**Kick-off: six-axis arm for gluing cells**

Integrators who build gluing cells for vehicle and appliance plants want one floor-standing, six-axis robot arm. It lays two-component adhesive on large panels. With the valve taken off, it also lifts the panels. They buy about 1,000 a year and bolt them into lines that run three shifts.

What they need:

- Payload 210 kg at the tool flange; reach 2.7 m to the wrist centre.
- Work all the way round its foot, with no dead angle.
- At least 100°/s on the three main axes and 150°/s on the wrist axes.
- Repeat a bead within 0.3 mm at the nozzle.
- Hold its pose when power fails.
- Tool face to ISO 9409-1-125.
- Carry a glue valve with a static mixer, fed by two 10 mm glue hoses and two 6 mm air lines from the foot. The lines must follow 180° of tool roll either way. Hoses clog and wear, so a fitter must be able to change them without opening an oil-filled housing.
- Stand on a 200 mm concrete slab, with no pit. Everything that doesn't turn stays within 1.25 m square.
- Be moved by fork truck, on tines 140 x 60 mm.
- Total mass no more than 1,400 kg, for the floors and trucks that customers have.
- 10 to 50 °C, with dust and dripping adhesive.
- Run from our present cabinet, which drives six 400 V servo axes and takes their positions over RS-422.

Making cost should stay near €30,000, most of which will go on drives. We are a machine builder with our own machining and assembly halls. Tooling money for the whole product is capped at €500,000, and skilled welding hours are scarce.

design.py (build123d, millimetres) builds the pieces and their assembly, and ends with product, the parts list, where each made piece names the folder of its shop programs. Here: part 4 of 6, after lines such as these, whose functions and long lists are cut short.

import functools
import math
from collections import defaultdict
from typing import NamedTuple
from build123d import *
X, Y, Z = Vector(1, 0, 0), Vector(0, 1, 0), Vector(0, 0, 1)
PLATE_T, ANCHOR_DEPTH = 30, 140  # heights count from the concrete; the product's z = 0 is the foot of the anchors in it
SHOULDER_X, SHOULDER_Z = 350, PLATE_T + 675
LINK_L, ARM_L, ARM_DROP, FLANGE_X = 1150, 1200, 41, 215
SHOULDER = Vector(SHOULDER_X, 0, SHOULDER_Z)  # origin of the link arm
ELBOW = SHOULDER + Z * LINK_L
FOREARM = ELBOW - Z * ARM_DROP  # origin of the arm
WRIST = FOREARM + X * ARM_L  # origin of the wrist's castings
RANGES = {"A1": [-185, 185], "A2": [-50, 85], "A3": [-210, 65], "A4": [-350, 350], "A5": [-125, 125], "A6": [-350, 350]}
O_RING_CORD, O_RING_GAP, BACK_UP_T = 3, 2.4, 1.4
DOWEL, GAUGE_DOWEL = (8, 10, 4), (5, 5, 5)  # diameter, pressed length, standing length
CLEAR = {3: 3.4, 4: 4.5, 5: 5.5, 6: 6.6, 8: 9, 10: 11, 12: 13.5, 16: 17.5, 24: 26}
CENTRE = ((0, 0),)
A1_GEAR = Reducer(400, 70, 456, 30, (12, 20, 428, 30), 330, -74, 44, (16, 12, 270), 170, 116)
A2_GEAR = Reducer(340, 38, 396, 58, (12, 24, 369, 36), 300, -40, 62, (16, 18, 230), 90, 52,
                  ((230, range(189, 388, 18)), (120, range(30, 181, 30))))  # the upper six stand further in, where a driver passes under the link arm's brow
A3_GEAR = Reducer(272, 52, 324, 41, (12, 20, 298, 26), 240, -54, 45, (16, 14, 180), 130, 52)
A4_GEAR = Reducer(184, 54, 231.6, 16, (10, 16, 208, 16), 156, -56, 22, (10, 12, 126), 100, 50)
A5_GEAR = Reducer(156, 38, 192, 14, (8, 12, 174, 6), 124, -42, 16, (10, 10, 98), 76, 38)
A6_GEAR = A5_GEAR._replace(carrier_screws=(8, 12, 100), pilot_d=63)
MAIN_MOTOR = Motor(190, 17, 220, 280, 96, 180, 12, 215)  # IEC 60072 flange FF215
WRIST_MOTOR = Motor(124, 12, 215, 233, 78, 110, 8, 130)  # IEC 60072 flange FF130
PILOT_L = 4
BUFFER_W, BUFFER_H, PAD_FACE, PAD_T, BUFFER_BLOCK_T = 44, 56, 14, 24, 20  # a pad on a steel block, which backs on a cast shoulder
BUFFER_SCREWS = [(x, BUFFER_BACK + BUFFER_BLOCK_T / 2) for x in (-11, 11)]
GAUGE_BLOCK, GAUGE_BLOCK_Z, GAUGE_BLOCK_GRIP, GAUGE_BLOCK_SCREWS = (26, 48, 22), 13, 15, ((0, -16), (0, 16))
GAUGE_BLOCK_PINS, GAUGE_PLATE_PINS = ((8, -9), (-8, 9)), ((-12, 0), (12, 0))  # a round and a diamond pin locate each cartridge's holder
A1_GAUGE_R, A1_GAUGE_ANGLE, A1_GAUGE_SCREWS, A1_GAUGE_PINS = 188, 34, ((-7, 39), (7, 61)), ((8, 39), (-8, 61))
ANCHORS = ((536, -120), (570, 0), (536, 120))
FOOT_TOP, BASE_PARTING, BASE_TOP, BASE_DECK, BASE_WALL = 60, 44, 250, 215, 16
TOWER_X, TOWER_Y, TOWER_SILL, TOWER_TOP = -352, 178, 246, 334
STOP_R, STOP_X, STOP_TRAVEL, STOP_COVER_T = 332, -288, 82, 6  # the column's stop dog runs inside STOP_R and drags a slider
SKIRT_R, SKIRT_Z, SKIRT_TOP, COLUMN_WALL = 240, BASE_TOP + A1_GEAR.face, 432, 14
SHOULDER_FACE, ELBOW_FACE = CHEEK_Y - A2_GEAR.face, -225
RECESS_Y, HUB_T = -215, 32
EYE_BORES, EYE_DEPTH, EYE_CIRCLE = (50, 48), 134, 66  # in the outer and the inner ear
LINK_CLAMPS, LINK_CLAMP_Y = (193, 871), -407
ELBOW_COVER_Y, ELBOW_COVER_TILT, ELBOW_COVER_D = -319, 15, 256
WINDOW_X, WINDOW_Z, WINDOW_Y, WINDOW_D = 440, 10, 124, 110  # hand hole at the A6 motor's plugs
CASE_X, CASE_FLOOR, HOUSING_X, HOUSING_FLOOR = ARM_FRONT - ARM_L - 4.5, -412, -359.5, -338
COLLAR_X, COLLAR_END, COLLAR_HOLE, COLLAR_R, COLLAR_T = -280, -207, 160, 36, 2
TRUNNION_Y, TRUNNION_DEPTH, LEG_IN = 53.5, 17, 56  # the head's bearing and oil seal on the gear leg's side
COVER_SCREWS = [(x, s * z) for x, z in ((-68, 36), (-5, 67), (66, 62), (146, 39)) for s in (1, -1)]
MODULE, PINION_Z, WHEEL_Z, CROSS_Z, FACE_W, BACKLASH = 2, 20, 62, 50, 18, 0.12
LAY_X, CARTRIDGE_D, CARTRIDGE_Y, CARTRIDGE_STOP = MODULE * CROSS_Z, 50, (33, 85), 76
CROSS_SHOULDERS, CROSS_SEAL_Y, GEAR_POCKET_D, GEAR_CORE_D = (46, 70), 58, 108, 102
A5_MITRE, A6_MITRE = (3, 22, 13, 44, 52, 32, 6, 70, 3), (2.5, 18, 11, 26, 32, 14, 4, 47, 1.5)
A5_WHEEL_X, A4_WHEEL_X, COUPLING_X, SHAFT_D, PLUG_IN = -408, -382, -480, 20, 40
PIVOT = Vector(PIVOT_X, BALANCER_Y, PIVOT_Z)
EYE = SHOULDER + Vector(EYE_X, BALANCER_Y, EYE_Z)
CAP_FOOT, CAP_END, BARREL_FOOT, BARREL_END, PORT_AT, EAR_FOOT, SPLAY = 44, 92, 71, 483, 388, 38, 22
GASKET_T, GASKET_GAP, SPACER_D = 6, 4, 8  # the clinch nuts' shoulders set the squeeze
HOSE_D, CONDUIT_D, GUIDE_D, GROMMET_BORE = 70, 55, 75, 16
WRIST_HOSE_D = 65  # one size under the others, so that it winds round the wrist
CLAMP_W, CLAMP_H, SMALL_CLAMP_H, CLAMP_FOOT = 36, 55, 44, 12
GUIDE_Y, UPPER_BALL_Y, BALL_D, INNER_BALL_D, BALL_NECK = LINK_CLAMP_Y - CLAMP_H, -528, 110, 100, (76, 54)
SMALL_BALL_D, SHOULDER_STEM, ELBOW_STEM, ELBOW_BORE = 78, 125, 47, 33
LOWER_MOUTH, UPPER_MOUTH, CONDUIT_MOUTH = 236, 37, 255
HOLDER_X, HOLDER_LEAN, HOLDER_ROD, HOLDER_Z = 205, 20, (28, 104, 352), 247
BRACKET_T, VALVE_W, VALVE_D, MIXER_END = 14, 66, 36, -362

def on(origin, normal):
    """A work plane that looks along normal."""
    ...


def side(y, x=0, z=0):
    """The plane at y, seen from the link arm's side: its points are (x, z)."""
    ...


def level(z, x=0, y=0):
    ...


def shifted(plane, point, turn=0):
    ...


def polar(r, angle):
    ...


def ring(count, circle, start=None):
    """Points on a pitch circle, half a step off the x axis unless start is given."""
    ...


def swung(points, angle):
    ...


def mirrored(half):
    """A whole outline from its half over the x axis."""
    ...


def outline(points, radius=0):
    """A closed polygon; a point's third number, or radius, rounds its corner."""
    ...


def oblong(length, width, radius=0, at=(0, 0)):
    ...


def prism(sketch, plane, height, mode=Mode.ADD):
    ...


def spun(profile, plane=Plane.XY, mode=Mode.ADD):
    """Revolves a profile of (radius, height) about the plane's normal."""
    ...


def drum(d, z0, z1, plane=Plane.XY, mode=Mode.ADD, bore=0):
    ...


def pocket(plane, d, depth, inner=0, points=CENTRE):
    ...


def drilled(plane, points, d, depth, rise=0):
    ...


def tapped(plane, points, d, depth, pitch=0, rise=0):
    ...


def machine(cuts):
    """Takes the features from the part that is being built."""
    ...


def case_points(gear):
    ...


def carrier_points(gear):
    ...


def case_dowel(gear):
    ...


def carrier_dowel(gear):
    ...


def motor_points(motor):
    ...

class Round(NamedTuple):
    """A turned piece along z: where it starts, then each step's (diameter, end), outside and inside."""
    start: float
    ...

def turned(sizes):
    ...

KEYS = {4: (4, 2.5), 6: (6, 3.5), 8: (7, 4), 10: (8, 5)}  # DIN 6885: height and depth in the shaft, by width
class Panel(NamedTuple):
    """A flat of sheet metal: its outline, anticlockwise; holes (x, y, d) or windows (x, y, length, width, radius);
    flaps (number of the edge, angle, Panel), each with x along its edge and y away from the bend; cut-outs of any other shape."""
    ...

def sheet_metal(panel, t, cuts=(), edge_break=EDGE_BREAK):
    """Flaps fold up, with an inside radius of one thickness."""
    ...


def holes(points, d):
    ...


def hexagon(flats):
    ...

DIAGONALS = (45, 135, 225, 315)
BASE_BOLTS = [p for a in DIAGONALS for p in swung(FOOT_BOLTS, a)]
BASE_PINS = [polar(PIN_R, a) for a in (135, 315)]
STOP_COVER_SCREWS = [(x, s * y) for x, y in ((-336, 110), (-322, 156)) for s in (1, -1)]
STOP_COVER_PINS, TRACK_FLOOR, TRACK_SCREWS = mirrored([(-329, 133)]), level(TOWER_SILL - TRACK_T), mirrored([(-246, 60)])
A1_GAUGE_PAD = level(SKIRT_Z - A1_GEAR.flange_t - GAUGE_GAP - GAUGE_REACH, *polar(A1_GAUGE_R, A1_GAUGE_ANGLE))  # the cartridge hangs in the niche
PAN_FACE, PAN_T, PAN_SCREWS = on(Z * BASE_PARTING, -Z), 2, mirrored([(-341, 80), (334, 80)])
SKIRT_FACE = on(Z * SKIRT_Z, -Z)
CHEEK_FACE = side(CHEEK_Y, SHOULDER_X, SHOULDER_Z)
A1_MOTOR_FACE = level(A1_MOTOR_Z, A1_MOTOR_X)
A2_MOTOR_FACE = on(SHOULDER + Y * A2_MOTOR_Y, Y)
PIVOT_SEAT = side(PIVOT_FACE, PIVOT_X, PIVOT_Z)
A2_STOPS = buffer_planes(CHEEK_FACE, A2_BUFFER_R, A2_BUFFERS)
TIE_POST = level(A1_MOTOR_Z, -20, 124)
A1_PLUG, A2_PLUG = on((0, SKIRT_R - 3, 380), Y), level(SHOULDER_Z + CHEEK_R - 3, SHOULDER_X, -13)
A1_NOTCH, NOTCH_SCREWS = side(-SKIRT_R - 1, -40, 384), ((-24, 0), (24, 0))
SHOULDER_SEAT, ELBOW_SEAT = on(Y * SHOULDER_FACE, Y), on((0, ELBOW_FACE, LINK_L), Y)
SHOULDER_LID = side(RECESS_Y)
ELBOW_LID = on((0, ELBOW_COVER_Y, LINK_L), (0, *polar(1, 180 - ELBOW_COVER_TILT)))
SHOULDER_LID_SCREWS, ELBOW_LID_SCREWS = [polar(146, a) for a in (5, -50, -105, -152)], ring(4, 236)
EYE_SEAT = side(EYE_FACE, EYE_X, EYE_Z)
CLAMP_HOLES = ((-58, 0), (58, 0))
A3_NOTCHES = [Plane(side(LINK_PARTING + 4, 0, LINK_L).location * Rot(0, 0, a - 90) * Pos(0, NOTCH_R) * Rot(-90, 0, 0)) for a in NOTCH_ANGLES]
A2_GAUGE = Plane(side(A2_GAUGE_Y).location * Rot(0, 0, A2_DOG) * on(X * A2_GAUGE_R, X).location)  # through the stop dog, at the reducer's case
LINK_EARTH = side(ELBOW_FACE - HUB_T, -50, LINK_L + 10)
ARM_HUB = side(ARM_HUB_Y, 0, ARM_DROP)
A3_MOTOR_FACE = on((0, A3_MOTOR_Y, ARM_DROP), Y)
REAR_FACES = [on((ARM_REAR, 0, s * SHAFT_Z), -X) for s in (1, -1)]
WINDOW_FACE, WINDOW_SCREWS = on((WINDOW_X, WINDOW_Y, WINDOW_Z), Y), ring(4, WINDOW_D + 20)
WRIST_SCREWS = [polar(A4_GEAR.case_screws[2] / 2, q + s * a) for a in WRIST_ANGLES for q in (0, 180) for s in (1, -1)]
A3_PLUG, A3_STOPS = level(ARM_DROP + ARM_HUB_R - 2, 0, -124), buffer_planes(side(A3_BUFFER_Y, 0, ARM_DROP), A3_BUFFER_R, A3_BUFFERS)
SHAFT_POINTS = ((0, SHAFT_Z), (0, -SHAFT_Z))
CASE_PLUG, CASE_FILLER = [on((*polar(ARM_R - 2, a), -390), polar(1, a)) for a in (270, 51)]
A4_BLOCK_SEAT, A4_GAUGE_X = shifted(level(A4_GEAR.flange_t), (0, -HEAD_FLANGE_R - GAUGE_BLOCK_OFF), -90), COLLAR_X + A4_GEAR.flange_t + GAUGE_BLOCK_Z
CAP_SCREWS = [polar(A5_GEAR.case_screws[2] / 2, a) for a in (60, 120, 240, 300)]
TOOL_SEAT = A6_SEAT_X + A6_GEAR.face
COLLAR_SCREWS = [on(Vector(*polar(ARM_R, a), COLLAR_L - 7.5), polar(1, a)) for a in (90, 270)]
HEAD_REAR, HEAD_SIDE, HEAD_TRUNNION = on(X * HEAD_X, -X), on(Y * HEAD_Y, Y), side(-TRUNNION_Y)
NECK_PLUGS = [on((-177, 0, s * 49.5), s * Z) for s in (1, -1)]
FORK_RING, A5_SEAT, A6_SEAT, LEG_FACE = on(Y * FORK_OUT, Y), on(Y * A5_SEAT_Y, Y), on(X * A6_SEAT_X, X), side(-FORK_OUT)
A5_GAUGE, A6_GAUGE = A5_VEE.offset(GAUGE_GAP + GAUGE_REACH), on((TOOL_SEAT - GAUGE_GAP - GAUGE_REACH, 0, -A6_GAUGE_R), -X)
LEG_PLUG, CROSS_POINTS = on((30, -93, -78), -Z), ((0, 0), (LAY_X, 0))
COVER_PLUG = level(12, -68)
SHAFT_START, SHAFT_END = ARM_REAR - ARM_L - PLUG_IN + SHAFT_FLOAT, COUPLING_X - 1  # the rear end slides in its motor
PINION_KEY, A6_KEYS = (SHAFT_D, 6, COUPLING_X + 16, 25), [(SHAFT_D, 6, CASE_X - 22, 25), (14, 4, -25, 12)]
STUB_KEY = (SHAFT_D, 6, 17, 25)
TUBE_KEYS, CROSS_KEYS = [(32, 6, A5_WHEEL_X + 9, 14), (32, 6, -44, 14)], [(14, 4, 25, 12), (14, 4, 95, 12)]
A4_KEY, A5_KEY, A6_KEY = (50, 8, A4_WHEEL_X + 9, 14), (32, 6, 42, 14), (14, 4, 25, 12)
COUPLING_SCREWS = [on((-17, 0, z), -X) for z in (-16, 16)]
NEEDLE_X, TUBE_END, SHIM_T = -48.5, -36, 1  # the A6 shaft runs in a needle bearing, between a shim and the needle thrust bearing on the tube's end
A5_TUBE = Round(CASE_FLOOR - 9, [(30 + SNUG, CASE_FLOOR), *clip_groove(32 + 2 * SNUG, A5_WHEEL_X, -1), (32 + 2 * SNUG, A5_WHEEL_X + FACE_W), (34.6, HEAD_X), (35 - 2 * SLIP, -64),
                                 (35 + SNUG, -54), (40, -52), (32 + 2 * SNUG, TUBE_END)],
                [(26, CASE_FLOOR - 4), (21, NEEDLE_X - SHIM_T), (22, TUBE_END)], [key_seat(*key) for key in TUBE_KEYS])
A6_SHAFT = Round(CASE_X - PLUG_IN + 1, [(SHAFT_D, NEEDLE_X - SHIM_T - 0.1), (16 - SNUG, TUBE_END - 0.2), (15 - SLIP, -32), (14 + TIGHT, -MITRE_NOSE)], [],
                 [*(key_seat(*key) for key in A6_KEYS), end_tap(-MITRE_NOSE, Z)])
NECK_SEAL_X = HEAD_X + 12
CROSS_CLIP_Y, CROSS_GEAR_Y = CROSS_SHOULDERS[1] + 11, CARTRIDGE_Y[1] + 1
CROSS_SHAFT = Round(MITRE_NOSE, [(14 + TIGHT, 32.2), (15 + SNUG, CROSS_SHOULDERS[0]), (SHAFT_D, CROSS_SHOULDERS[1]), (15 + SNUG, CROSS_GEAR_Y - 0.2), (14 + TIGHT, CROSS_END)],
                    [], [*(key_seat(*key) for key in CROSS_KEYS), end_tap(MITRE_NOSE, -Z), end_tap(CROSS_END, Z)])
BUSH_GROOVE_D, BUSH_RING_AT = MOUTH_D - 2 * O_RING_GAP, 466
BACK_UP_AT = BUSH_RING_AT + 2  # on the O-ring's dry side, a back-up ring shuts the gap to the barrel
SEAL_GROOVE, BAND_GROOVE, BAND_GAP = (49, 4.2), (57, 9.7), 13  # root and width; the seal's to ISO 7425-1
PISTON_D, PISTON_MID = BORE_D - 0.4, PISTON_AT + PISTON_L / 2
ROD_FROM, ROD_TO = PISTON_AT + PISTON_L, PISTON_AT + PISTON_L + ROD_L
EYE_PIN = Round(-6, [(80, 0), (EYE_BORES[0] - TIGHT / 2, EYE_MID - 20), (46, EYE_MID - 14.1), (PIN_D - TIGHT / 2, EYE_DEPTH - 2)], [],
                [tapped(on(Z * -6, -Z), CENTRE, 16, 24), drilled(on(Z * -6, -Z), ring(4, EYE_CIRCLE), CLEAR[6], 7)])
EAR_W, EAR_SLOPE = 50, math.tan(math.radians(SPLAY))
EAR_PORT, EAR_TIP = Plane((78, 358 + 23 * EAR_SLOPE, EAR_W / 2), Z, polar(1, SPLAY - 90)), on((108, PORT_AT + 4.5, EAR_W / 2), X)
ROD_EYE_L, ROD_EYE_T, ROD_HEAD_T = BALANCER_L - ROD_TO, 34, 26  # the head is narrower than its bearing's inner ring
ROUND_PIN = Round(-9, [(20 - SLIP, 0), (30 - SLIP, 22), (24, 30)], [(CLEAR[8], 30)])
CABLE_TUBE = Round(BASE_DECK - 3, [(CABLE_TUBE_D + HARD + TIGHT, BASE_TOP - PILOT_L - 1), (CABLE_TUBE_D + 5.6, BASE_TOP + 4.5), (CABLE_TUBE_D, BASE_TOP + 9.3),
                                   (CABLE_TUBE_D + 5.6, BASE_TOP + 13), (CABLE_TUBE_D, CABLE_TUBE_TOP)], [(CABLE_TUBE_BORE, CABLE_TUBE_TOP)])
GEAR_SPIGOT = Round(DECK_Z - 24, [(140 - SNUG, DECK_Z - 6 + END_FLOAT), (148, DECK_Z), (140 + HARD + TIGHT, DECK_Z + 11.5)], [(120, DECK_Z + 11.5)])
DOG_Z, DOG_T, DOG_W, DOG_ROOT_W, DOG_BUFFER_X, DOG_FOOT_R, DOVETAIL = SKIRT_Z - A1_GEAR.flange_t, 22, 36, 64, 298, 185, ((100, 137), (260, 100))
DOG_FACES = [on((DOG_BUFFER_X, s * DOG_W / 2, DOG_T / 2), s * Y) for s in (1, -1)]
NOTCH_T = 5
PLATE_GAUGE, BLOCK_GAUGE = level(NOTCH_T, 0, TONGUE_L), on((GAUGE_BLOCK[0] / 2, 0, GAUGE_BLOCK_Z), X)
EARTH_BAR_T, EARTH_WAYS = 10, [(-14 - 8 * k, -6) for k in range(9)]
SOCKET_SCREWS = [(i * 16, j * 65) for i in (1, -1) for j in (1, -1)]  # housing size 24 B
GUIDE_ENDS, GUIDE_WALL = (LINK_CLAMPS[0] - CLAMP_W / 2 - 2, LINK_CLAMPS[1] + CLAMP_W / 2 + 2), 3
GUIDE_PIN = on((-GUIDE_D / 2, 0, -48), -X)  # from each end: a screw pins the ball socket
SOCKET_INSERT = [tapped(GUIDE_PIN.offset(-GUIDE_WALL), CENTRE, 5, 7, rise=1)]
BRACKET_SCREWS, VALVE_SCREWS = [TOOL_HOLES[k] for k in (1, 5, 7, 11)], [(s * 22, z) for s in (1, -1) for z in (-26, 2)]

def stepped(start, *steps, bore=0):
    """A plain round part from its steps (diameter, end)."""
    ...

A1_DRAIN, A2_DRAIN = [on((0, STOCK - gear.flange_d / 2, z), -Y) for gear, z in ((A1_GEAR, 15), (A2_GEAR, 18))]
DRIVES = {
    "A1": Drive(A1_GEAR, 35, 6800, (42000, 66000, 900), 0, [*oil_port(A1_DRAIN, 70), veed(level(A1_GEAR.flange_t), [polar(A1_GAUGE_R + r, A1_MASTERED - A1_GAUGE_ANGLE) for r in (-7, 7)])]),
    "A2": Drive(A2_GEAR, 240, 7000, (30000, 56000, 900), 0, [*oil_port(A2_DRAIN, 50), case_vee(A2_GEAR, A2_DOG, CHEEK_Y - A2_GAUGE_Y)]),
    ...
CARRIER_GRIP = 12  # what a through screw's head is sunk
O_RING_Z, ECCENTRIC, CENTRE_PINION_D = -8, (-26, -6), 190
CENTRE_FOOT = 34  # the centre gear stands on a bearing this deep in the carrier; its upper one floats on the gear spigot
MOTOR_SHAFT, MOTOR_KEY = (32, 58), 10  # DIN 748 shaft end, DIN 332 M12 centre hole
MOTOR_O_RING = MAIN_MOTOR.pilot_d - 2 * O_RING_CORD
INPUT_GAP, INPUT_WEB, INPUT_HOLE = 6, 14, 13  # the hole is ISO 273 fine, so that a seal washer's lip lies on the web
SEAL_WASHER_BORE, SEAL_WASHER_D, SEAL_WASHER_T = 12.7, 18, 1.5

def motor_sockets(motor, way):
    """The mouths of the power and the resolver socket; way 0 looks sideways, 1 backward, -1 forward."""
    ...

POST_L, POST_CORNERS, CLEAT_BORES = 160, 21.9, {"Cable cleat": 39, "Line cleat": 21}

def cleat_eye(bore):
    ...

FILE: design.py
def ball_socket(foot, ball, swing):
    """A ribbed sleeve that plugs into the guide tube at z = 0 and ends in a socket, slotted for the hose ball's swing."""
    centre = foot.to_local_coords(ball.origin)
    mouths = [Plane(foot.location.inverse() * Pos(ball.origin) * Rot(0, angle, 0) * Pos(-ball.origin) * ball.location) for angle in swing]
    sleeve, ribs = on(Z * 18, centre - Z * 18), int(((centre - Z * 18).length - 30) // 20)
    r, bore = GUIDE_D / 2, 56
    with BuildPart() as end:
        add(stepped(-58, (GUIDE_D - 2 * GUIDE_WALL - 0.7, 0), (GUIDE_D + 1, 28)))
        spun([(0, 0), *(p for k in range(ribs) for p in ((r - 4, 20 * k), (r - 1, 20 * k + 3), (r - 1, 20 * k + 17))), (r - 4, 20 * ribs + 16), (0, 20 * ribs + 16)], sleeve)
        with Locations(Plane(centre, -Z, Y)):
            Sphere(BALL_D / 2)
            Sphere(INNER_BALL_D / 2 + 0.1, mode=Mode.SUBTRACT)
        drum(bore, -58, 26, mode=Mode.SUBTRACT)
        machine(SOCKET_INSERT)
        drum(bore - 1, 0, (centre - Z * 18).length, sleeve, Mode.SUBTRACT)
        for mouth in mouths:
            drum(BALL_NECK[0] + 1, 20, BALL_NECK[1] + 2, mouth, Mode.SUBTRACT)
        slot = Plane(mouths[0].origin, mouths[0].z_dir, mouths[0].x_dir) * oblong(40, BALL_NECK[0] + 0.6, 0, (40, 0))
        revolve(slot, Axis(centre, foot.to_local_coords(ball.origin + Y) - centre), swing[1] - swing[0], mode=Mode.SUBTRACT)
    return end.part


def make_hose_ball():
    """Its neck grips the conduit; the lines come in between its two cheeks."""
    with BuildPart() as ball:
        Sphere(INNER_BALL_D / 2)
        drum(BALL_NECK[0], 0, BALL_NECK[1])
        prism(oblong(BALL_D, 50), level(-BALL_D), BALL_D + 26, Mode.SUBTRACT)
        drum(HOSE_D, 20, BALL_NECK[1], mode=Mode.SUBTRACT)
    return ball.part


def make_ball_stem():
    with BuildPart() as stem:
        add(stepped(0, (26, SHOULDER_STEM - 50), (12, SHOULDER_STEM - 38), (18, SHOULDER_STEM - 33)))
        drum(8, 0, 11, mode=Mode.SUBTRACT)
    return stem.part


def make_conduit_ball():
    """Grips the cable conduit along x, and turns on the head of its stem."""
    with BuildPart() as ball:
        Sphere(SMALL_BALL_D / 2)
        drum(26, -50, 0)
        add(stepped(-50, (12.1, -38.1), (18.4, -32.8)), mode=Mode.SUBTRACT)
        drum(CONDUIT_D, -40, 40, Plane.YZ, Mode.SUBTRACT)
    return ball.part


ELBOW_THROUGH = on(Z * ELBOW_STEM, (0, *polar(1, 28)))


def make_elbow_ball():
    """A ball that grips the cable set, on a stem with a tapped foot."""
    with BuildPart() as holder:
        drum(26, 0, ELBOW_STEM - 20)
        with Locations(ELBOW_THROUGH):
            Sphere(SMALL_BALL_D / 2)
        spun([(0, -40), (22, -40), (ELBOW_BORE / 2, -12), (ELBOW_BORE / 2, 12), (22, 40), (0, 40)], ELBOW_THROUGH, Mode.SUBTRACT)
        drum(8, 0, 11, mode=Mode.SUBTRACT)
    return holder.part


RING_X = (126, 220)
HOLDER_AXIS = on(X * HOLDER_X, (0, *polar(1, 90 - HOLDER_LEAN)))


def make_hose_ring():
    """The wrist's hose holder, with its clamp for the rod; drawn about the wrist centre."""
    axis, along = on(Z * HOLDER_Z, X), HOLDER_Z * math.cos(math.radians(HOLDER_LEAN))
    (x0, x1), r = RING_X, WRIST_HOSE_D / 2
    with BuildPart() as holder:
        spun([(0, x0), (53, x0), (58, x0 + 22), (58, x0 + 40), (48, x0 + 52), (48, x1 - 32), (60, x1 - 30), (60, x1, 3), (0, x1)], axis)
        prism(oblong(28, 52, 0, (2, -36)), HOLDER_AXIS.offset(along - 48), 96)
        drum(44, along - 22, along + 22, HOLDER_AXIS)
        for angle in range(15, 180, 30):
            prism(oblong(112, 4), shifted(axis.offset(x0 + 38), (0, 0), angle), x1 - x0 - 66)
        for point in ring(6, 104):
            drum(9, x1, x1 + 3, shifted(axis, point))
        drum(HOLDER_ROD[0], along - 60, along + 60, HOLDER_AXIS, Mode.SUBTRACT)
        spun([(0, x0), (r + 16.5, x0), (r + 7, x0 + 22), (r + 2.5, x0 + 42), (r, x0 + 68), (r, x1 - 6), (r + 8.5, x1), (0, x1)], axis, Mode.SUBTRACT)
    return holder.part


# the valve stands along z; glue enters at the sides, air on top
VALVE_PORTS = [*(level(12, 4, s * (VALVE_W / 2 + 16)) for s in (1, -1)), *(on((VALVE_D / 2 + 10, s * 14, 76), Z) for s in (1, -1))]
VALVE_OUTLET, MIXER_THREAD, CYLINDER_SCREWS = -62, 22, ((12, 0), (-12, 0))  # the thread's core of 20.4 passes the mixer's collar
CYLINDER_TAPS = [tapped(level(12), CYLINDER_SCREWS, 5, 11)]


def make_glue_valve():
    with BuildPart() as valve:
        prism(oblong(VALVE_D, VALVE_W, 3), level(-42), 54)
        drum(MIXER_THREAD, VALVE_OUTLET, -42)
        for s, port in zip((1, -1), VALVE_PORTS):
            prism(hexagon(19), on((4, s * VALVE_W / 2, -14), s * Y), 26)
            drum(14, -26, 0, port)
            for plane, length in ((port, 26), (on((4, s * (VALVE_W / 2 + 19), -14), s * Y), VALVE_W / 2 + 18), (level(-11, 4, s * 4), 52)):
                drum(5 if plane.z_dir.Z else 6, -length, 0, plane, Mode.SUBTRACT)
        machine([drilled(on(X * VALVE_D / 2, X), VALVE_SCREWS, CLEAR[6], VALVE_D), *CYLINDER_TAPS])
    return valve.part


def make_valve_cylinder():
    with BuildPart() as cylinder:
        prism(oblong(VALVE_D, VALVE_W, 6), level(12), 72)
        for s, port in zip((1, -1), VALVE_PORTS[2:]):
            add(stepped(84, (26, 100), (12, 118), (22, 138)).moved(Pos(0, s * 16)))
            drum(12, -22, 0, port)
            drum(10, 0, 14, on((VALVE_D / 2 - 2, s * 14, 60), X))
        machine([drilled(level(84), CYLINDER_SCREWS, CLEAR[5], 72)])
    return cylinder.part


def make_mixer():
    return stepped(MIXER_END, (5, MIXER_END + 10), (9, MIXER_END + 24), (15, VALVE_OUTLET - 4), (19, VALVE_OUTLET), bore=3) - stepped(MIXER_END + 28, (12, VALVE_OUTLET - 3), (17, VALVE_OUTLET))


def make_mixer_nut():
    return turned(Round(VALVE_OUTLET - 20, [(28, VALVE_OUTLET + 16)], [(15.2, VALVE_OUTLET - 4), (MIXER_THREAD, VALVE_OUTLET + 16)]))


def make_earth_bar():
    with BuildPart() as bar:
        prism(outline(mirrored([(EARTH_WAYS[-1][0] - 6, 6), (10, 6)])), Plane.XY, EARTH_BAR_T)
        for x, _ in EARTH_WAYS:
            drum(6, 0, 3, level(EARTH_BAR_T, x))
        drum(CLEAR[8], 0, EARTH_BAR_T, mode=Mode.SUBTRACT)
    return bar.part


def make_clinch_nut():
    with BuildPart() as nut:
        add(stepped(-7, (6.4, 0), (SPACER_D, GASKET_GAP)))
        drum(5, -5, GASKET_GAP, mode=Mode.SUBTRACT)
    return nut.part


def make_motor_socket():
    with BuildPart() as socket:
        prism(oblong(44, 140, 4), Plane.XY, 7)
        prism(oblong(43, 120, 4), Plane.XY, 29)
        prism(oblong(34, 108, 3), level(-14), 14)
        prism(oblong(36, 112, 3), level(20), 9, Mode.SUBTRACT)
        machine([pocket(level(7), 4, 7, points=SOCKET_SCREWS)])
    return socket.part


# ================================================================ flat covers
LID_T, GROMMET_AT = 4, (-26, 0)


def disc(d):
    """An outline that is a circle: a square whose corners are rounded away."""
    return [(i * d / 2, j * d / 2, d / 2 - 0.5) for i, j in ((-1, -1), (1, -1), (1, 1), (-1, 1))]


SHOULDER_COVER = Panel([(-114, -158, 150), (158, -158, 157), (158, 52, 10), (30, 92, 150), (-78, 50, 100), (-147, -40, 6)], [*holes(SHOULDER_LID_SCREWS, CLEAR[6]), (0, 0, CLEAR[8])])
ELBOW_COVER = Panel(disc(ELBOW_COVER_D), [*holes(ELBOW_LID_SCREWS, CLEAR[6]), (0, 0, CLEAR[8]), (0, -96, 64, 140, 30)])
WINDOW_COVER = Panel(disc(WINDOW_D + 40), [*holes(WINDOW_SCREWS, CLEAR[6]), (*GROMMET_AT, 40)])


def make_shoulder_cover():
    return sheet_metal(SHOULDER_COVER, LID_T)


def make_elbow_cover():
    return sheet_metal(ELBOW_COVER, LID_T)


def make_window_cover():
    return sheet_metal(WINDOW_COVER, LID_T)


# ================================================================ where each copy stands, and the order of assembly
PLACES, BODIES, JOINS, ORDER = defaultdict(list), defaultdict(list), [], []
SCREWS, PARALLEL_KEYS, BENCHES, CLAMPS, EARTHS = {}, {}, {}, {}, {}


def spot(point):
    """A point in the product's frame."""
    return tuple(round(v, 4) for v in Vector(point) + Z * ANCHOR_DEPTH)


def copy(piece, body, place):
    """Enters one copy, and gives its name."""
    PLACES[piece].append(place.location if isinstance(place, Plane) else place)
    BODIES[body].append(name := f"{piece}-{len(PLACES[piece])}")
    return name


def put(steps, names, way=None, travel=60):
    ORDER.extend({"group": name[1:], "steps": BENCHES[name[1:]]} for name in names if name[0] == "@")
    steps.append({"put": names, **({"from": tuple(way), "travel": travel} if way and steps else {})})
    return names


def fit(steps, piece, body, places, way=None, travel=60, into=None, join="press"):
    """Copies that come from one side, along their own z unless way is given."""
    places = places if isinstance(places, list) else [places]
    names = put(steps, [copy(piece, body, place) for place in places], way or PLACES[piece][-1].z_axis.direction, travel)
    JOINS.extend([name, into, join] for name in names if into)
    return names[0]


def bench(name):
    """Starts a sub-assembly."""
    return BENCHES.setdefault(name, [])


def at_points(plane, points):
    return [shifted(plane, p) for p in points]


def flipped(plane):
    return Plane(plane.origin, plane.x_dir, -plane.z_dir)


def carried(origin, plane):
    """A piece's plane in the product."""
    return Plane((origin.location if isinstance(origin, Plane) else Pos(origin)) * plane.location)


def screws(steps, body, plane, points, d, length):
    SCREWS[name := f"Screw M{d}x{length}"] = (d, length)
    return fit(steps, name, body, at_points(plane, points), travel=length + 2 * d + 20)


def earth_screw(steps, body, plane):
    EARTHS[body] = screws(steps, body, plane, CENTRE, 8, 12), plane


def dowel(steps, body, plane, point, into):
    """A diamond pin clocks what a pilot centres; its lands lie along the pitch circle."""
    fit(steps, "Dowel", body, at_points(plane.offset(-DOWEL[1]), point), travel=20, into=into)


def key(steps, body, frame, size):
    shaft_d, width, z, length = size
    PARALLEL_KEYS[name := f"Key {width}x{length}"] = (width, length)
    fit(steps, name, body, carried(frame, on((shaft_d / 2 - KEYS[width][1], 0, z), X)), travel=10)


def bearing(steps, name, plane, inner, outer, way, travel=40):
    """inner, outer: each ring's body, and the copy that it is pressed to, if any."""
    rings = put(steps, [copy(f"Bearing {name} {kind}", body, plane) for kind, (body, _) in (("inner", inner), ("outer", outer))], way, travel)
    JOINS.extend([ring_name, seat_name, "press"] for ring_name, (_, seat_name) in zip(rings, (inner, outer)) if seat_name)


def keeper(steps, body, plane):
    """Washer and screw on a shaft's end, bearing on the gear's face."""
    fit(steps, "Gear washer", body, plane, travel=20)
    screws(steps, body, plane.offset(2), CENTRE, 5, 10)


def small_mitre(steps, body, frame, shaft):
    module, teeth, face, *_, dish = A6_MITRE
    r, half = module * teeth / 2, math.sqrt(0.5)
    fit(steps, "Small mitre gear", body, frame, -frame.z_dir, 40, shaft)
    keeper(steps, body, flipped(frame.offset((r + dish * module * half) * (1 - face * half / r))))


def reducer(axis, plane, case, carrier, *more, hollow=False):
    steps = bench(f"{axis} gear")
    put(steps, [copy(f"{axis} reducer case", case, plane), copy(f"{axis} reducer carrier", carrier, plane), *(copy(*part) for part in more)])
    fit(steps, f"O-ring {DRIVES[axis].gear.body_d - 5}", case, plane.offset(O_RING_Z), -plane.z_dir, 120)
    if not (more or hollow):  # the input gear comes with the motor, so the bore's far end is capped
        fit(steps, "Bore cap", carrier, plane.offset(DRIVES[axis].gear.face + PILOT_L - 9), travel=20, into=f"{axis} reducer carrier-1")
    return steps


MOTORS = {}


def motor(steps, axis, plane, body, stator, way=0):
    """Puts a servo motor on its seat, with the input gear if it is a main axis."""
    size, kind = (WRIST_MOTOR, "Wrist motor") if way else (MAIN_MOTOR, "Main motor")
    aside = bench(f"{axis} motor")
    parts = put(aside, [copy(f"{stator} stator", body, plane), copy(f"{kind} rotor", f"{axis} rotor", plane), copy(f"{kind} brake", body, plane), copy(f"{kind} resolver", body, plane)])
    if not way:
        fit(aside, f"{axis} input gear", f"{axis} rotor", plane, -plane.z_dir)
        under_head = flipped(plane).offset(MOTOR_SHAFT[1] + INPUT_WEB)
        if axis == "A3":  # this gear's bore opens into the oil, and its keyway into the dry arm
            fit(aside, "Seal washer", "A3 rotor", under_head, travel=220)
            under_head = under_head.offset(SEAL_WASHER_T)
        screws(aside, f"{axis} rotor", under_head, CENTRE, 12, 30)
        aside[-1]["travel"] = 220
    if body == "column":  # these two close their gears' oil chambers
        fit(steps, f"O-ring {MOTOR_O_RING}", body, plane.offset(-PILOT_L - O_RING_GAP / 2), travel=420)
    put(steps, [f"@{axis} motor"], plane.z_dir, 420)
    screws(steps, body, plane.offset(size.flange_t), motor_points(size), size.screw, {"A1": 30, "A2": 35, "A3": 40}.get(axis, 25))
    MOTORS[axis] = parts[:2], [carried(plane, mouth) for mouth in motor_sockets(size, way)]


def buffers(steps, body, planes):
    for plane in planes:
        JOINS.append([*put(steps, [copy(piece, body, plane) for piece in ("Buffer block", "Stop buffer")], plane.z_dir, 80), "glue"])
        screws(steps, body, plane.offset(BUFFER_H - 9), BUFFER_SCREWS, 8, 65)


def gauge_dowels(steps, body, plane, points, into):
    """The diamond pin's lands stand square to the line from the round one."""
    (x0, y0), (x1, y1) = points
    for piece, point in zip(("Gauge dowel", "Gauge diamond pin"), points):
        fit(steps, piece, body, shifted(plane.offset(-GAUGE_DOWEL[1]), point, math.degrees(math.atan2(y1 - y0, x1 - x0))), travel=15, into=into)


def cleat_post(steps, name, body, plane, cleats, travel):
    """A post with a cleat for the cable set and one for the glue lines; cleats: height and heading of each."""
    post = fit(steps, "Hexagon post", body, plane, travel=travel)
    for (piece, bore), (z, heading) in sorted(zip(CLEAT_BORES.items(), cleats), key=lambda item: abs(item[1][0] - plane.origin.Z)):
        place = shifted(level(z), tuple(plane.origin)[:2], heading)
        CLAMPS[name, piece] = fit(steps, piece, body, place, plane.z_dir, travel, post, "clamp"), carried(place, cleat_eye(bore))


def mount_bedplates():
    fit(ORDER, "Bedplate", "base", [Rot(0, 0, a) for a in DIAGONALS])
    for piece, point in zip(("Round pin", "Flat pin"), BASE_PINS):
        fit(ORDER, piece, "base", shifted(level(PLATE_T), point, -45))
    screws(ORDER, "base", level(PLATE_T + ROUND_PIN.end), BASE_PINS, 8, 55)


def mount_anchors():
    """The floor is drilled through the bedplates once these are bolted to the base."""
    anchors = [p for a in DIAGONALS for p in swung(ANCHORS, a)]
    for piece, z, travel in (("Anchor", 0, 200), ("Anchor washer", PLATE_T, 60), ("Anchor nut", PLATE_T + 6, 60)):
        fit(ORDER, piece, "base", at_points(level(z), anchors), travel=travel)


def mount_a1():
    wheel, carrier_top = bench("centre gear"), level(SKIRT_Z - A1_GEAR.back)  # its bearings are pressed on while it lies on the anvil
    centre_gear = fit(wheel, "A1 centre gear", "A1 centre gear", carrier_top)
    bearing(wheel, "61826", carrier_top.offset(-CENTRE_FOOT), ("A1 centre gear", centre_gear), ("base", None), -Z)
    bearing(wheel, "61828", level(GEAR_SPIGOT.start), ("column", None), ("A1 centre gear", centre_gear), Z)
    put(reducer("A1", SKIRT_FACE, "column", "base", hollow=True), ["@centre gear"], Z)
    foot = bench("base")
    fit(foot, "Base", "base", Plane.XY)
    fit(foot, "Cable tube", "base", Plane.XY, into="Base-1")
    fit(foot, "Tube seal", "base", level(BASE_TOP + 6.8), travel=200)
    fit(foot, "Tube bush", "base", on(Z * CABLE_TUBE.start, -Z), travel=30, into="Cable tube-1")
    dowel(foot, "base", level(BASE_TOP), carrier_dowel(A1_GEAR), "Base-1")
    fit(foot, "Stop track", "base", TRACK_FLOOR, travel=110)
    screws(foot, "base", level(TOWER_SILL), TRACK_SCREWS, 10, 25)
    fit(foot, "Stop dowel", "base", at_points(level(TOWER_TOP + STOP_COVER_T - 24), STOP_COVER_PINS), travel=30, into="Base-1")
    fit(foot, "Stop slider", "stop slider", level(0, STOP_X), travel=110)
    fit(foot, "Stop cover", "base", level(TOWER_TOP), travel=30)
    screws(foot, "base", level(TOWER_TOP + STOP_COVER_T), STOP_COVER_SCREWS, 10, 20)
    gauge_dowels(foot, "base", A1_GAUGE_PAD, A1_GAUGE_PINS, "Base-1")
    fit(foot, "Gauge bracket", "base", A1_GAUGE_PAD, travel=30)
    fit(foot, "Button screw", "base", at_points(A1_GAUGE_PAD.offset(NOTCH_T), A1_GAUGE_SCREWS), travel=30)
    turret = bench("turret")
    fit(turret, "Column", "column", Plane.XY)
    fit(turret, "Gear spigot", "column", Plane.XY, -Z, 140, "Column-1")
    dowel(turret, "column", SKIRT_FACE, case_dowel(A1_GEAR), "Column-1")
    put(turret, ["@A1 gear"], -Z, 140)
    fit(turret, "Stop dog", "column", level(DOG_Z), -Z)
    screws(turret, "column", SKIRT_FACE.offset(A1_GEAR.flange_t), case_points(A1_GEAR), 12, 50)
    put(turret, ["@base"], -Z, 220)
    screws(turret, "base", on(Z * BASE_DECK, -Z), carrier_points(A1_GEAR), 16, 60)
    fit(turret, "Cable pan", "base", PAN_FACE)
    fit(turret, "Button screw", "base", at_points(PAN_FACE.offset(PAN_T), PAN_SCREWS), travel=30)
    put(ORDER, ["@turret"], Z, 120)
    fit(ORDER, "Base washer", "base", at_points(level(FOOT_TOP), BASE_BOLTS))
    fit(ORDER, "Base bolt", "base", at_points(level(FOOT_TOP + 6), BASE_BOLTS), travel=90)
    for face in DOG_FACES:
        fit(ORDER, "Dog buffer", "column", carried(Z * DOG_Z, face), travel=30)
    seal_top = level(GEAR_SPIGOT.end + 12)
    for piece, plane in (("Seal 110", flipped(seal_top)), ("Tube wiper", seal_top)):
        fit(ORDER, piece, "column", plane, Z, 500, "Column-1")
    fit(ORDER, "Tube bush", "base", level(CABLE_TUBE.end), travel=500, into="Cable tube-1")
    cleat_post(ORDER, "well", "column", TIE_POST, ((590, -45), (525, -45)), 300)
    motor(ORDER, "A1", shifted(A1_MOTOR_FACE, (0, 0), 90), "column", "Main motor")


def mount_a2():
    fit(reducer("A2", CHEEK_FACE, "column", "link arm"), "Oil plug", "column", carried(CHEEK_FACE, A2_DRAIN), travel=30)
    dowel(ORDER, "column", CHEEK_FACE, case_dowel(A2_GEAR), "Column-1")
    put(ORDER, ["@A2 gear"], -Y, 260)
    screws(ORDER, "column", CHEEK_FACE.offset(A2_GEAR.case_screws[3]), case_points(A2_GEAR), 12, 55)
    buffers(ORDER, "column", A2_STOPS)
    motor(ORDER, "A2", shifted(A2_MOTOR_FACE, (0, 0), 180), "column", "Main motor")
    link = bench("link arm")
    fit(link, "Link arm", "link arm", Pos(SHOULDER))
    for face, gear in ((SHOULDER_SEAT, A2_GEAR), (ELBOW_SEAT, A3_GEAR)):
        dowel(link, "link arm", carried(SHOULDER, face), carrier_dowel(gear), "Link arm-1")
    fit(link, "Eye bush", "link arm", flipped(carried(SHOULDER, EYE_SEAT)), -Y, 150, "Link arm-1")
    earth_screw(link, "link arm", carried(SHOULDER, LINK_EARTH))
    put(ORDER, ["@link arm"], -Y, 260)
    screws(ORDER, "link arm", carried(SHOULDER, side(SHOULDER_FACE - HUB_T)), carrier_points(A2_GEAR), 16, 55)
    ORDER[-1]["travel"] = 340


def mount_a3():
    hub = carried(FOREARM, ARM_HUB)
    reducer("A3", hub, "arm", "link arm")
    arm = bench("arm")
    fit(arm, "Arm", "arm", Pos(FOREARM))
    fit(arm, "Seal 50", "arm", hub.offset(-68), travel=100, into="Arm-1")
    dowel(arm, "arm", hub, case_dowel(A3_GEAR), "Arm-1")
    dowel(arm, "arm", on(WRIST + X * CASE_X, X), case_dowel(A4_GEAR), "Arm-1")
    put(arm, ["@A3 gear"], -Y, 100)
    screws(arm, "arm", hub.offset(A3_GEAR.case_screws[3]), case_points(A3_GEAR), 12, 55)
    buffers(arm, "arm", [carried(FOREARM, plane) for plane in A3_STOPS])
    put(ORDER, ["@arm"], Y, 120)
    screws(ORDER, "link arm", carried(ELBOW, side(ELBOW_FACE - HUB_T)), carrier_points(A3_GEAR), 16, 55)
    motor(ORDER, "A3", shifted(carried(FOREARM, A3_MOTOR_FACE), (0, 0), -90), "arm", "Main motor")


ALONG = on(WRIST, X)  # round pieces on the forearm's axis
A4_BLOCK = carried(ALONG.offset(COLLAR_X), A4_BLOCK_SEAT)


def cross_train(body, x, turn, sealed):
    """A cross shaft in its cartridge. Bearings and gears are pressed on at the bench, with the shaft's other end on the anvil."""
    frame, steps = shifted(on(WRIST + X * x, -Y), (0, 0), turn), bench(body)
    shaft = fit(steps, "Cross shaft", body, frame)
    bearing(steps, "6302", frame.offset(CARTRIDGE_Y[0]), (body, shaft), ("fork", None), Y)
    housing = bench("sealed cartridge") if sealed else steps
    cartridge = fit(housing, "Bearing cartridge", "fork", frame, travel=80)
    if sealed:
        fit(housing, "Seal 20", "fork", flipped(frame.offset(CROSS_SEAL_Y)), travel=40, into=cartridge)
        put(steps, ["@sealed cartridge"], -Y, 80)
    bearing(steps, "6202", frame.offset(CROSS_SHOULDERS[1]), (body, shaft), ("fork", None), -Y)
    fit(steps, "Circlip 35", "fork", frame.offset(CROSS_CLIP_Y), travel=30)
    fit(steps, "Gear spacer", body, frame, travel=30)
    fit(steps, "Shim", body, frame.offset(CARTRIDGE_Y[0] - SHIM_T), Y, 30)
    for size in CROSS_KEYS:
        key(steps, body, frame, size)
    fit(steps, "Cross gear", body, frame.offset(CROSS_GEAR_Y), into=shaft)
    small_mitre(steps, body, frame, shaft)
    keeper(steps, body, frame.offset(CROSS_GEAR_Y + FACE_W))
    return cartridge

def mount_wrist_drive():
    """Gear case, A4 reducer and head, with the three shafts that come from the motors."""
    lines = {axis: on(WRIST + Z * z, X) for axis, (_, z) in zip(("A4", "A5"), SHAFT_POINTS)}
    tube = bench("A5 tube")
    fit(tube, "A5 tube", "A5 tube", ALONG)
    fit(tube, "Thrust washer", "A5 tube", ALONG.offset(NEEDLE_X - SHIM_T), travel=30)
    fit(tube, "Needle bearing", "A5 tube", ALONG.offset(NEEDLE_X), travel=30, into="A5 tube-1")
    bearing(tube, "61907", ALONG.offset(-64), ("A5 tube", "A5 tube-1"), ("head", None), -X, 380)
    fit(tube, "Sealing ring 20", "A5 tube", ALONG.offset(A5_TUBE.start + 1), -X, 20, "A5 tube-1")
    fit(tube, "A6 shaft", "A6 rotor", ALONG, -X, 440)
    fit(tube, "Thrust bearing", "A5 tube", ALONG.offset(TUBE_END), travel=30)
    key(tube, "A5 tube", ALONG, TUBE_KEYS[1])
    fit(tube, "Neck sleeve", "head", ALONG, -X, 380)
    fit(tube, "Seal 35", "head", ALONG.offset(NECK_SEAL_X - 7), -X, 260, "Neck sleeve-1")
    fit(tube, "Circlip", "head", ALONG.offset(-54), travel=50)
    key(tube, "A6 rotor", ALONG, A6_KEYS[1])
    fit(tube, "Large mitre gear", "A5 tube", flipped(ALONG), X, 60, "A5 tube-1")
    small_mitre(tube, "A6 rotor", flipped(ALONG), "A6 shaft-1")
    reducer("A4", ALONG.offset(COLLAR_X), "arm", "head", ("A4 input shaft", "A4 input", ALONG))
    case = bench("gear case")
    fit(case, "Gear case", "arm", ALONG)
    for x, points in ((CASE_X, SHAFT_POINTS), (CASE_X + 5, CENTRE)):
        fit(case, "Seal 20", "arm", at_points(ALONG.offset(x), points), -X, 30, "Gear case-1")
    dowel(case, "arm", ALONG.offset(HOUSING_X), case_dowel(A4_GEAR), "Gear case-1")
    fit(case, "Oil plug", "arm", carried(ALONG, CASE_PLUG), travel=30)
    fit(case, "Small oil plug", "arm", carried(ALONG, CASE_FILLER), travel=30)
    drive = bench("wrist drive")
    put(drive, ["@A5 tube"])
    fit(drive, "Wrist head", "head", Pos(WRIST), X, 260, "Neck sleeve-1")
    for plane in NECK_PLUGS:
        fit(drive, "Small oil plug", "head", carried(WRIST, plane), travel=30)
    dowel(drive, "head", carried(WRIST, HEAD_REAR), carrier_dowel(A4_GEAR), "Wrist head-1")
    put(drive, ["@A4 gear"], -X, 260)
    screws(drive, "head", flipped(ALONG.offset(COLLAR_X + A4_GEAR.back + CARRIER_GRIP)), carrier_points(A4_GEAR), 10, 80)
    fit(drive, "A4 housing", "arm", ALONG, -X, 240)
    for axis, frame in lines.items():
        pinion = bench(f"{axis} pinion")  # its front bearing is pressed on while it stands on the anvil
        journal = fit(pinion, f"{axis} pinion", f"{axis} rotor", frame)
        bearing(pinion, "61904", frame.offset(HOUSING_X), (f"{axis} rotor", journal), ("arm", None), X)
        fit(drive, "Wave washer", "arm", frame.offset(HOUSING_X + 9), -X, 140)
        put(drive, [f"@{axis} pinion"], -X, 140)
    for axis, body, x, size, shaft in (("A4", "A4 input", A4_WHEEL_X, A4_KEY, "A4 input shaft-1"), ("A5", "A5 tube", A5_WHEEL_X, TUBE_KEYS[0], "A5 tube-1")):
        key(drive, body, ALONG, size)
        fit(drive, f"{axis} wheel", body, ALONG.offset(x), -X, 140, shaft)
        fit(drive, f"Circlip {size[0]}", body, flipped(ALONG.offset(x)), travel=140)
    for axis, frame in lines.items():  # like the wheels, the rear bearings are warmed and slide on without force
        bearing(drive, "61904", frame.offset(CASE_FLOOR - 9), (f"{axis} rotor", f"{axis} pinion-1"), ("arm", None), -X, 100)
    bearing(drive, "61906", ALONG.offset(CASE_FLOOR - 9), ("A5 tube", "A5 tube-1"), ("arm", None), -X, 100)
    put(drive, ["@gear case"], -X, 160)
    screws(drive, "arm", ALONG.offset(COLLAR_X + A4_GEAR.flange_t), WRIST_SCREWS[:4], 10, 120)
    key(drive, "A6 rotor", ALONG, A6_KEYS[0])
    for axis, frame in lines.items():
        body = f"{axis} rotor"
        key(drive, body, frame, PINION_KEY)
        fit(drive, "Coupling", body, frame.offset(COUPLING_X), -X)
        shaft = bench(f"{axis} shaft")
        middle = fit(shaft, "Connecting shaft", body, frame)
        for stub in (frame.offset(SHAFT_START), flipped(frame.offset(SHAFT_END))):  # TIG welded; the shaft is then trued and balanced
            fit(shaft, "Shaft stub", body, stub, -stub.z_dir, 30, middle, "weld")
            key(shaft, body, stub, STUB_KEY)
        put(drive, [f"@{axis} shaft"], -X)
        fit(drive, "Set screw", body, [carried(frame.offset(COUPLING_X), plane.offset(-1)) for plane in COUPLING_SCREWS], travel=15)
    motor(drive, "A6", on(WRIST + X * CASE_X, -X), "arm", "A6 motor", 1)
    put(ORDER, ["@wrist drive"], X, 1020)
    screws(ORDER, "arm", ALONG.offset(COLLAR_X + A4_GEAR.flange_t), WRIST_SCREWS[4:], 10, 200)
    for axis, face in zip(lines, REAR_FACES):
        motor(ORDER, axis, carried(FOREARM, face), "arm", "Wrist motor", -1)
    gauge_dowels(ORDER, "arm", A4_BLOCK, GAUGE_BLOCK_PINS, "A4 reducer case-1")
    fit(ORDER, "Gauge block", "arm", A4_BLOCK, travel=30)
    screws(ORDER, "arm", A4_BLOCK.offset(GAUGE_BLOCK_GRIP), GAUGE_BLOCK_SCREWS, 6, 25)
    collar = on(WRIST + X * COLLAR_END, -X)
    fit(ORDER, "Collar", "arm", collar, X, 360)
    for plane in COLLAR_SCREWS:
        screws(ORDER, "arm", carried(collar, plane), CENTRE, 5, 10)


def mount_fork():
    a5, a6, nose = carried(WRIST, A5_SEAT), carried(WRIST, A6_SEAT), ALONG.offset(LAY_X)
    across = shifted(on(WRIST, Y), (0, 0), 90)
    for axis, plane, carrier, frame, size in (("A5", a5, "head", across, A5_KEY), ("A6", a6, "flange", nose, A6_KEY)):
        steps = reducer(axis, plane, "fork", carrier, (f"{axis} input shaft", f"{axis} input", frame))
        key(steps, f"{axis} input", frame, size)
    fit(bench("A5 gear"), "Large mitre gear", "A5 input", across, -Y, 40, "A5 input shaft-1")
    small_mitre(bench("A6 gear"), "A6 input", nose, "A6 input shaft-1")
    fit(bench("A6 gear"), "A6 bore cap", "flange", a6.offset(A6_GEAR.face + PILOT_L - 7), travel=20, into="A6 reducer carrier-1")
    trains = {name: cross_train(name, *place) for name, *place in (("cross shaft", 0, 9.8, True), ("lay shaft", LAY_X, 29.8, False))}  # turned so that all their teeth mesh
    bearing(ORDER, "61910", carried(WRIST, HEAD_TRUNNION.offset(-TRUNNION_DEPTH)), ("fork", trains["cross shaft"]), ("head", None), -Y)
    fit(ORDER, "Trunnion seal", "head", flipped(carried(WRIST, HEAD_TRUNNION)), -Y, 20, "Wrist head-1")
    fit(ORDER, "Wrist fork", "fork", Pos(WRIST), X, 220)
    dowel(ORDER, "head", carried(WRIST, HEAD_SIDE), carrier_dowel(A5_GEAR), "Wrist head-1")
    for axis, plane in (("A5", a5), ("A6", a6)):
        dowel(ORDER, "fork", plane, case_dowel(A5_GEAR), "Wrist fork-1")
        put(ORDER, [f"@{axis} gear"], plane.z_dir, 120)
        screws(ORDER, "fork", plane.offset(A5_GEAR.case_screws[3]), case_points(A5_GEAR), 8, 20)
    screws(ORDER, "head", a5.offset(A5_GEAR.face - CARRIER_GRIP), carrier_points(A5_GEAR), 10, 60)
    fit(ORDER, "A5 reducer cover", "fork", a5.offset(A5_GEAR.flange_t))
    screws(ORDER, "fork", a5.offset(A5_GEAR.flange_t + 6), CAP_SCREWS, 5, 12)
    for name, cartridge in trains.items():
        put(ORDER, [f"@{name}"], -Y, 120)
        JOINS.append([cartridge, "Wrist fork-1", "press"])
    leg = carried(WRIST, LEG_FACE)
    fit(ORDER, "Side cover", "fork", leg)
    screws(ORDER, "fork", leg.offset(6), COVER_SCREWS, 6, 16)
    fit(ORDER, "Oil plug", "fork", carried(leg, COVER_PLUG), travel=30)
    fit(ORDER, "Small oil plug", "fork", carried(WRIST, LEG_PLUG), travel=30)
    flange = bench("tool flange")
    fit(flange, "Tool flange", "flange", ALONG)
    dowel(flange, "flange", flipped(ALONG.offset(TOOL_SEAT)), carrier_dowel(A6_GEAR), "Tool flange-1")
    put(ORDER, ["@tool flange"], X)
    screws(ORDER, "flange", ALONG.offset(FLANGE_X - 11), carrier_points(A6_GEAR), 8, 25)


def mount_plugs_and_gauges():
    for body, plane in (("column", A1_PLUG), ("column", carried(SKIRT_FACE, A1_DRAIN)), ("column", A2_PLUG), ("arm", carried(FOREARM, A3_PLUG))):
        fit(ORDER, "Oil plug", body, plane, travel=30)
    gauge_plate, sight_plate = (carried(SHOULDER, plane) for plane in A3_NOTCHES)
    gauge_dowels(ORDER, "link arm", gauge_plate, GAUGE_PLATE_PINS, "Link arm-1")
    for piece, body, plane in (("Notch plate", "column", A1_NOTCH), ("Notch plate", "link arm", sight_plate), ("Gauge plate", "link arm", gauge_plate)):
        fit(ORDER, piece, body, plane, travel=30)
        fit(ORDER, "Button screw", body, at_points(plane.offset(NOTCH_T), NOTCH_SCREWS), travel=30)
    fit(ORDER, "Short zeroing cartridge", "link arm", carried(gauge_plate, PLATE_GAUGE), travel=20)
    for body, plane in (("base", flipped(A1_GAUGE_PAD)), ("link arm", carried(SHOULDER, A2_GAUGE)), ("arm", carried(A4_BLOCK, BLOCK_GAUGE)),
                        ("fork", carried(WRIST, A5_GAUGE)), ("fork", carried(WRIST, A6_GAUGE))):
        fit(ORDER, "Zeroing cartridge", body, plane, travel=35)


BALANCER_AXIS = (EYE - PIVOT).normalized()
BALANCER = Plane(PIVOT, BALANCER_AXIS.cross(Y), BALANCER_AXIS)


def mount_balancer():
    rear_eye, rod_eye = Plane(PIVOT, BALANCER_AXIS, -Y), Plane(EYE, BALANCER_AXIS, -Y)
    rod = bench("piston")
    fit(rod, "Piston rod", "rod", BALANCER)
    fit(rod, "Rod O-ring", "rod", BALANCER.offset(ROD_FROM - 5.75), -BALANCER_AXIS)
    fit(rod, "Piston", "rod", BALANCER, -BALANCER_AXIS)
    fit(rod, "Piston seal", "rod", BALANCER.offset(PISTON_MID), -BALANCER_AXIS)
    rod.append({"put": [copy("Guide band", "rod", BALANCER.offset(PISTON_MID + s * BAND_GAP)) for s in (-1, 1)], "in_place": "wound"})
    bush = bench("guide bush")
    fit(bush, "Guide bush", "cylinder", BALANCER)
    fit(bush, "Back-up ring", "cylinder", BALANCER.offset(BACK_UP_AT), -BALANCER_AXIS)
    fit(bush, "O-ring 58", "cylinder", BALANCER.offset(BUSH_RING_AT), -BALANCER_AXIS)
    fit(bush, "Rod seal", "cylinder", flipped(BALANCER.offset(463)), into="Guide bush-1")
    fit(bush, "Rod wiper", "cylinder", BALANCER.offset(BARREL_END - 2), into="Guide bush-1")
    cap = bench("barrel cap")
    fit(cap, "Barrel cap", "cylinder", BALANCER)
    fit(cap, "Rear eye", "cylinder", rear_eye, -BALANCER_AXIS, into="Barrel cap-1", join="weld")  # MAG fillet welds
    unit = bench("counterbalance")
    fit(unit, "Barrel", "cylinder", BALANCER)
    ears = [carried(shifted(BALANCER, (0, 0), turn), side(EAR_W / 2)) for turn in (0, 180)]
    for ear in ears:
        fit(unit, "Manifold", "cylinder", ear, ear.x_dir, into="Barrel-1", join="weld")
    fit(unit, "Cap lock nut", "cylinder", BALANCER.offset(CAP_END), -BALANCER_AXIS)
    put(unit, ["@barrel cap"], -BALANCER_AXIS)
    put(unit, ["@piston"], BALANCER_AXIS, 440)
    put(unit, ["@guide bush"], BALANCER_AXIS, 110)
    fit(unit, "Gland nut", "cylinder", BALANCER, travel=110)
    fit(unit, "Rod eye", "rod", rod_eye.offset(-ROD_EYE_T / 2), BALANCER_AXIS)
    bearing(unit, "GE40", rod_eye.offset(-11), ("link arm", None), ("rod", "Rod eye-1"), -Y)
    bearing(unit, "GE40", rear_eye.offset(-11), ("column", None), ("cylinder", "Rear eye-1"), -Y, 70)
    for ear, top in zip(ears, ("Pressure gauge", "Bursting disc")):
        fit(unit, top, "cylinder", carried(ear, EAR_TIP), travel=30)
    fit(ORDER, "Pivot pin", "column", PIVOT_SEAT, travel=80, into="Column-1")
    put(ORDER, ["@counterbalance"], -Y, 160)
    ORDER[-1]["turn"] = {"at": spot(PIVOT), "axis": tuple(Y), "angle": 12}
    fit(ORDER, "Eye pin", "link arm", flipped(carried(SHOULDER, EYE_SEAT)), -Y, 150)
    screws(ORDER, "link arm", carried(SHOULDER, EYE_SEAT.offset(-EYE_PIN.start)), ring(4, EYE_CIRCLE), 6, 16)
    for ear in ears:
        fit(ORDER, "Accumulator", "cylinder", carried(ear, EAR_PORT), travel=30)
    ORDER[-1] = {"put": ORDER[-1]["put"], "path": [tuple(30 * Vector(ORDER[-1]["from"])), (0, -30, 0), (0, -200, 180)]}
    fit(ORDER, "Pin washer", "column", rear_eye.offset(14))
    screws(ORDER, "column", rear_eye.offset(18), CENTRE, 12, 150)
    fit(ORDER, "Eye cap", "cylinder", rear_eye.offset(32), into="Rear eye-1")


def in_plane(angle):
    """A direction in the arm's plane, from x toward z."""
    x, z = polar(1, angle)
    return Vector(x, 0, z)


GUIDE = level(SHOULDER_Z, SHOULDER_X, GUIDE_Y)
LOWER_END, UPPER_END = flipped(GUIDE.offset(GUIDE_ENDS[0])), GUIDE.offset(GUIDE_ENDS[1])
LOWER_BALL = Plane(GUIDE.origin, in_plane(LOWER_MOUTH - 90), in_plane(LOWER_MOUTH))
UPPER_BALL = Plane(ELBOW + Y * UPPER_BALL_Y, in_plane(UPPER_MOUTH - 90), in_plane(UPPER_MOUTH) - Y / 4)
SHOULDER_PLATE, ELBOW_PLATE = carried(SHOULDER, SHOULDER_LID), carried(SHOULDER, ELBOW_LID)
SHOULDER_BALL = shifted(SHOULDER_PLATE.offset(LID_T + SHOULDER_STEM), (0, 0), CONDUIT_MOUTH)
ELBOW_BALL = carried(ELBOW_PLATE.offset(LID_T), ELBOW_THROUGH)
# The ball joints stand on A2 and A3, and turn freely in sockets on the link arm. The conduit draws the upper one round by about this share of A3's turn.
UPPER_BALL_SHARE = 0.7
LOWER_SWING, UPPER_SWING = [-end for end in RANGES["A2"][::-1]], [UPPER_BALL_SHARE * end for end in RANGES["A3"]]


def mount_link_fittings():
    for name, plane, points, holder, *more in (("Shoulder", SHOULDER_PLATE, SHOULDER_LID_SCREWS, "Ball stem", copy("Conduit ball", "column", SHOULDER_BALL)),
                                               ("Elbow", ELBOW_PLATE, ELBOW_LID_SCREWS, "Elbow ball")):
        lid = bench(f"{name} cover")
        fit(lid, f"{name} cover", "link arm", plane)
        put(lid, [copy(holder, "link arm", plane.offset(LID_T)), *more], plane.z_dir)
        screws(lid, "link arm", flipped(plane), CENTRE, 8, 12)
        put(ORDER, [f"@{name} cover"], plane.z_dir, 160)
        fit(ORDER, "Button screw", "link arm", at_points(plane.offset(LID_T), points), travel=30)
    guide = bench("guide")
    fit(guide, "Guide tube", "link arm", GUIDE)
    feet = [carried(SHOULDER, side(LINK_CLAMP_Y, 0, z)) for z in LINK_CLAMPS]
    for foot, (piece, end, body, ball) in zip(feet, (("Lower ball socket", LOWER_END, "column", LOWER_BALL), ("Upper ball socket", UPPER_END, "upper ball", UPPER_BALL))):
        fit(guide, "Tube clamp", "link arm", foot, end.z_dir, into="Guide tube-1", join="clamp")
        put(guide, [copy(piece, "link arm", end), copy("Hose ball", body, ball)], end.z_dir, 80)
        screws(guide, "link arm", carried(end, GUIDE_PIN), CENTRE, 5, 8)
    put(ORDER, ["@guide"], -Y, 120)
    for foot in feet:
        screws(ORDER, "link arm", foot.offset(CLAMP_FOOT), CLAMP_HOLES, 8, 20)


def clamps_on(steps, body, feet):
    for name, (plane, large) in feet.items():
        piece, height = ("Hose clamp", CLAMP_H) if large else ("Conduit clamp", SMALL_CLAMP_H)
        CLAMPS[name] = fit(steps, piece, body, plane, travel=20), on(plane.origin + plane.z_dir * height, plane.y_dir)
        screws(steps, body, plane.offset(CLAMP_FOOT), CLAMP_HOLES, 8, 20)
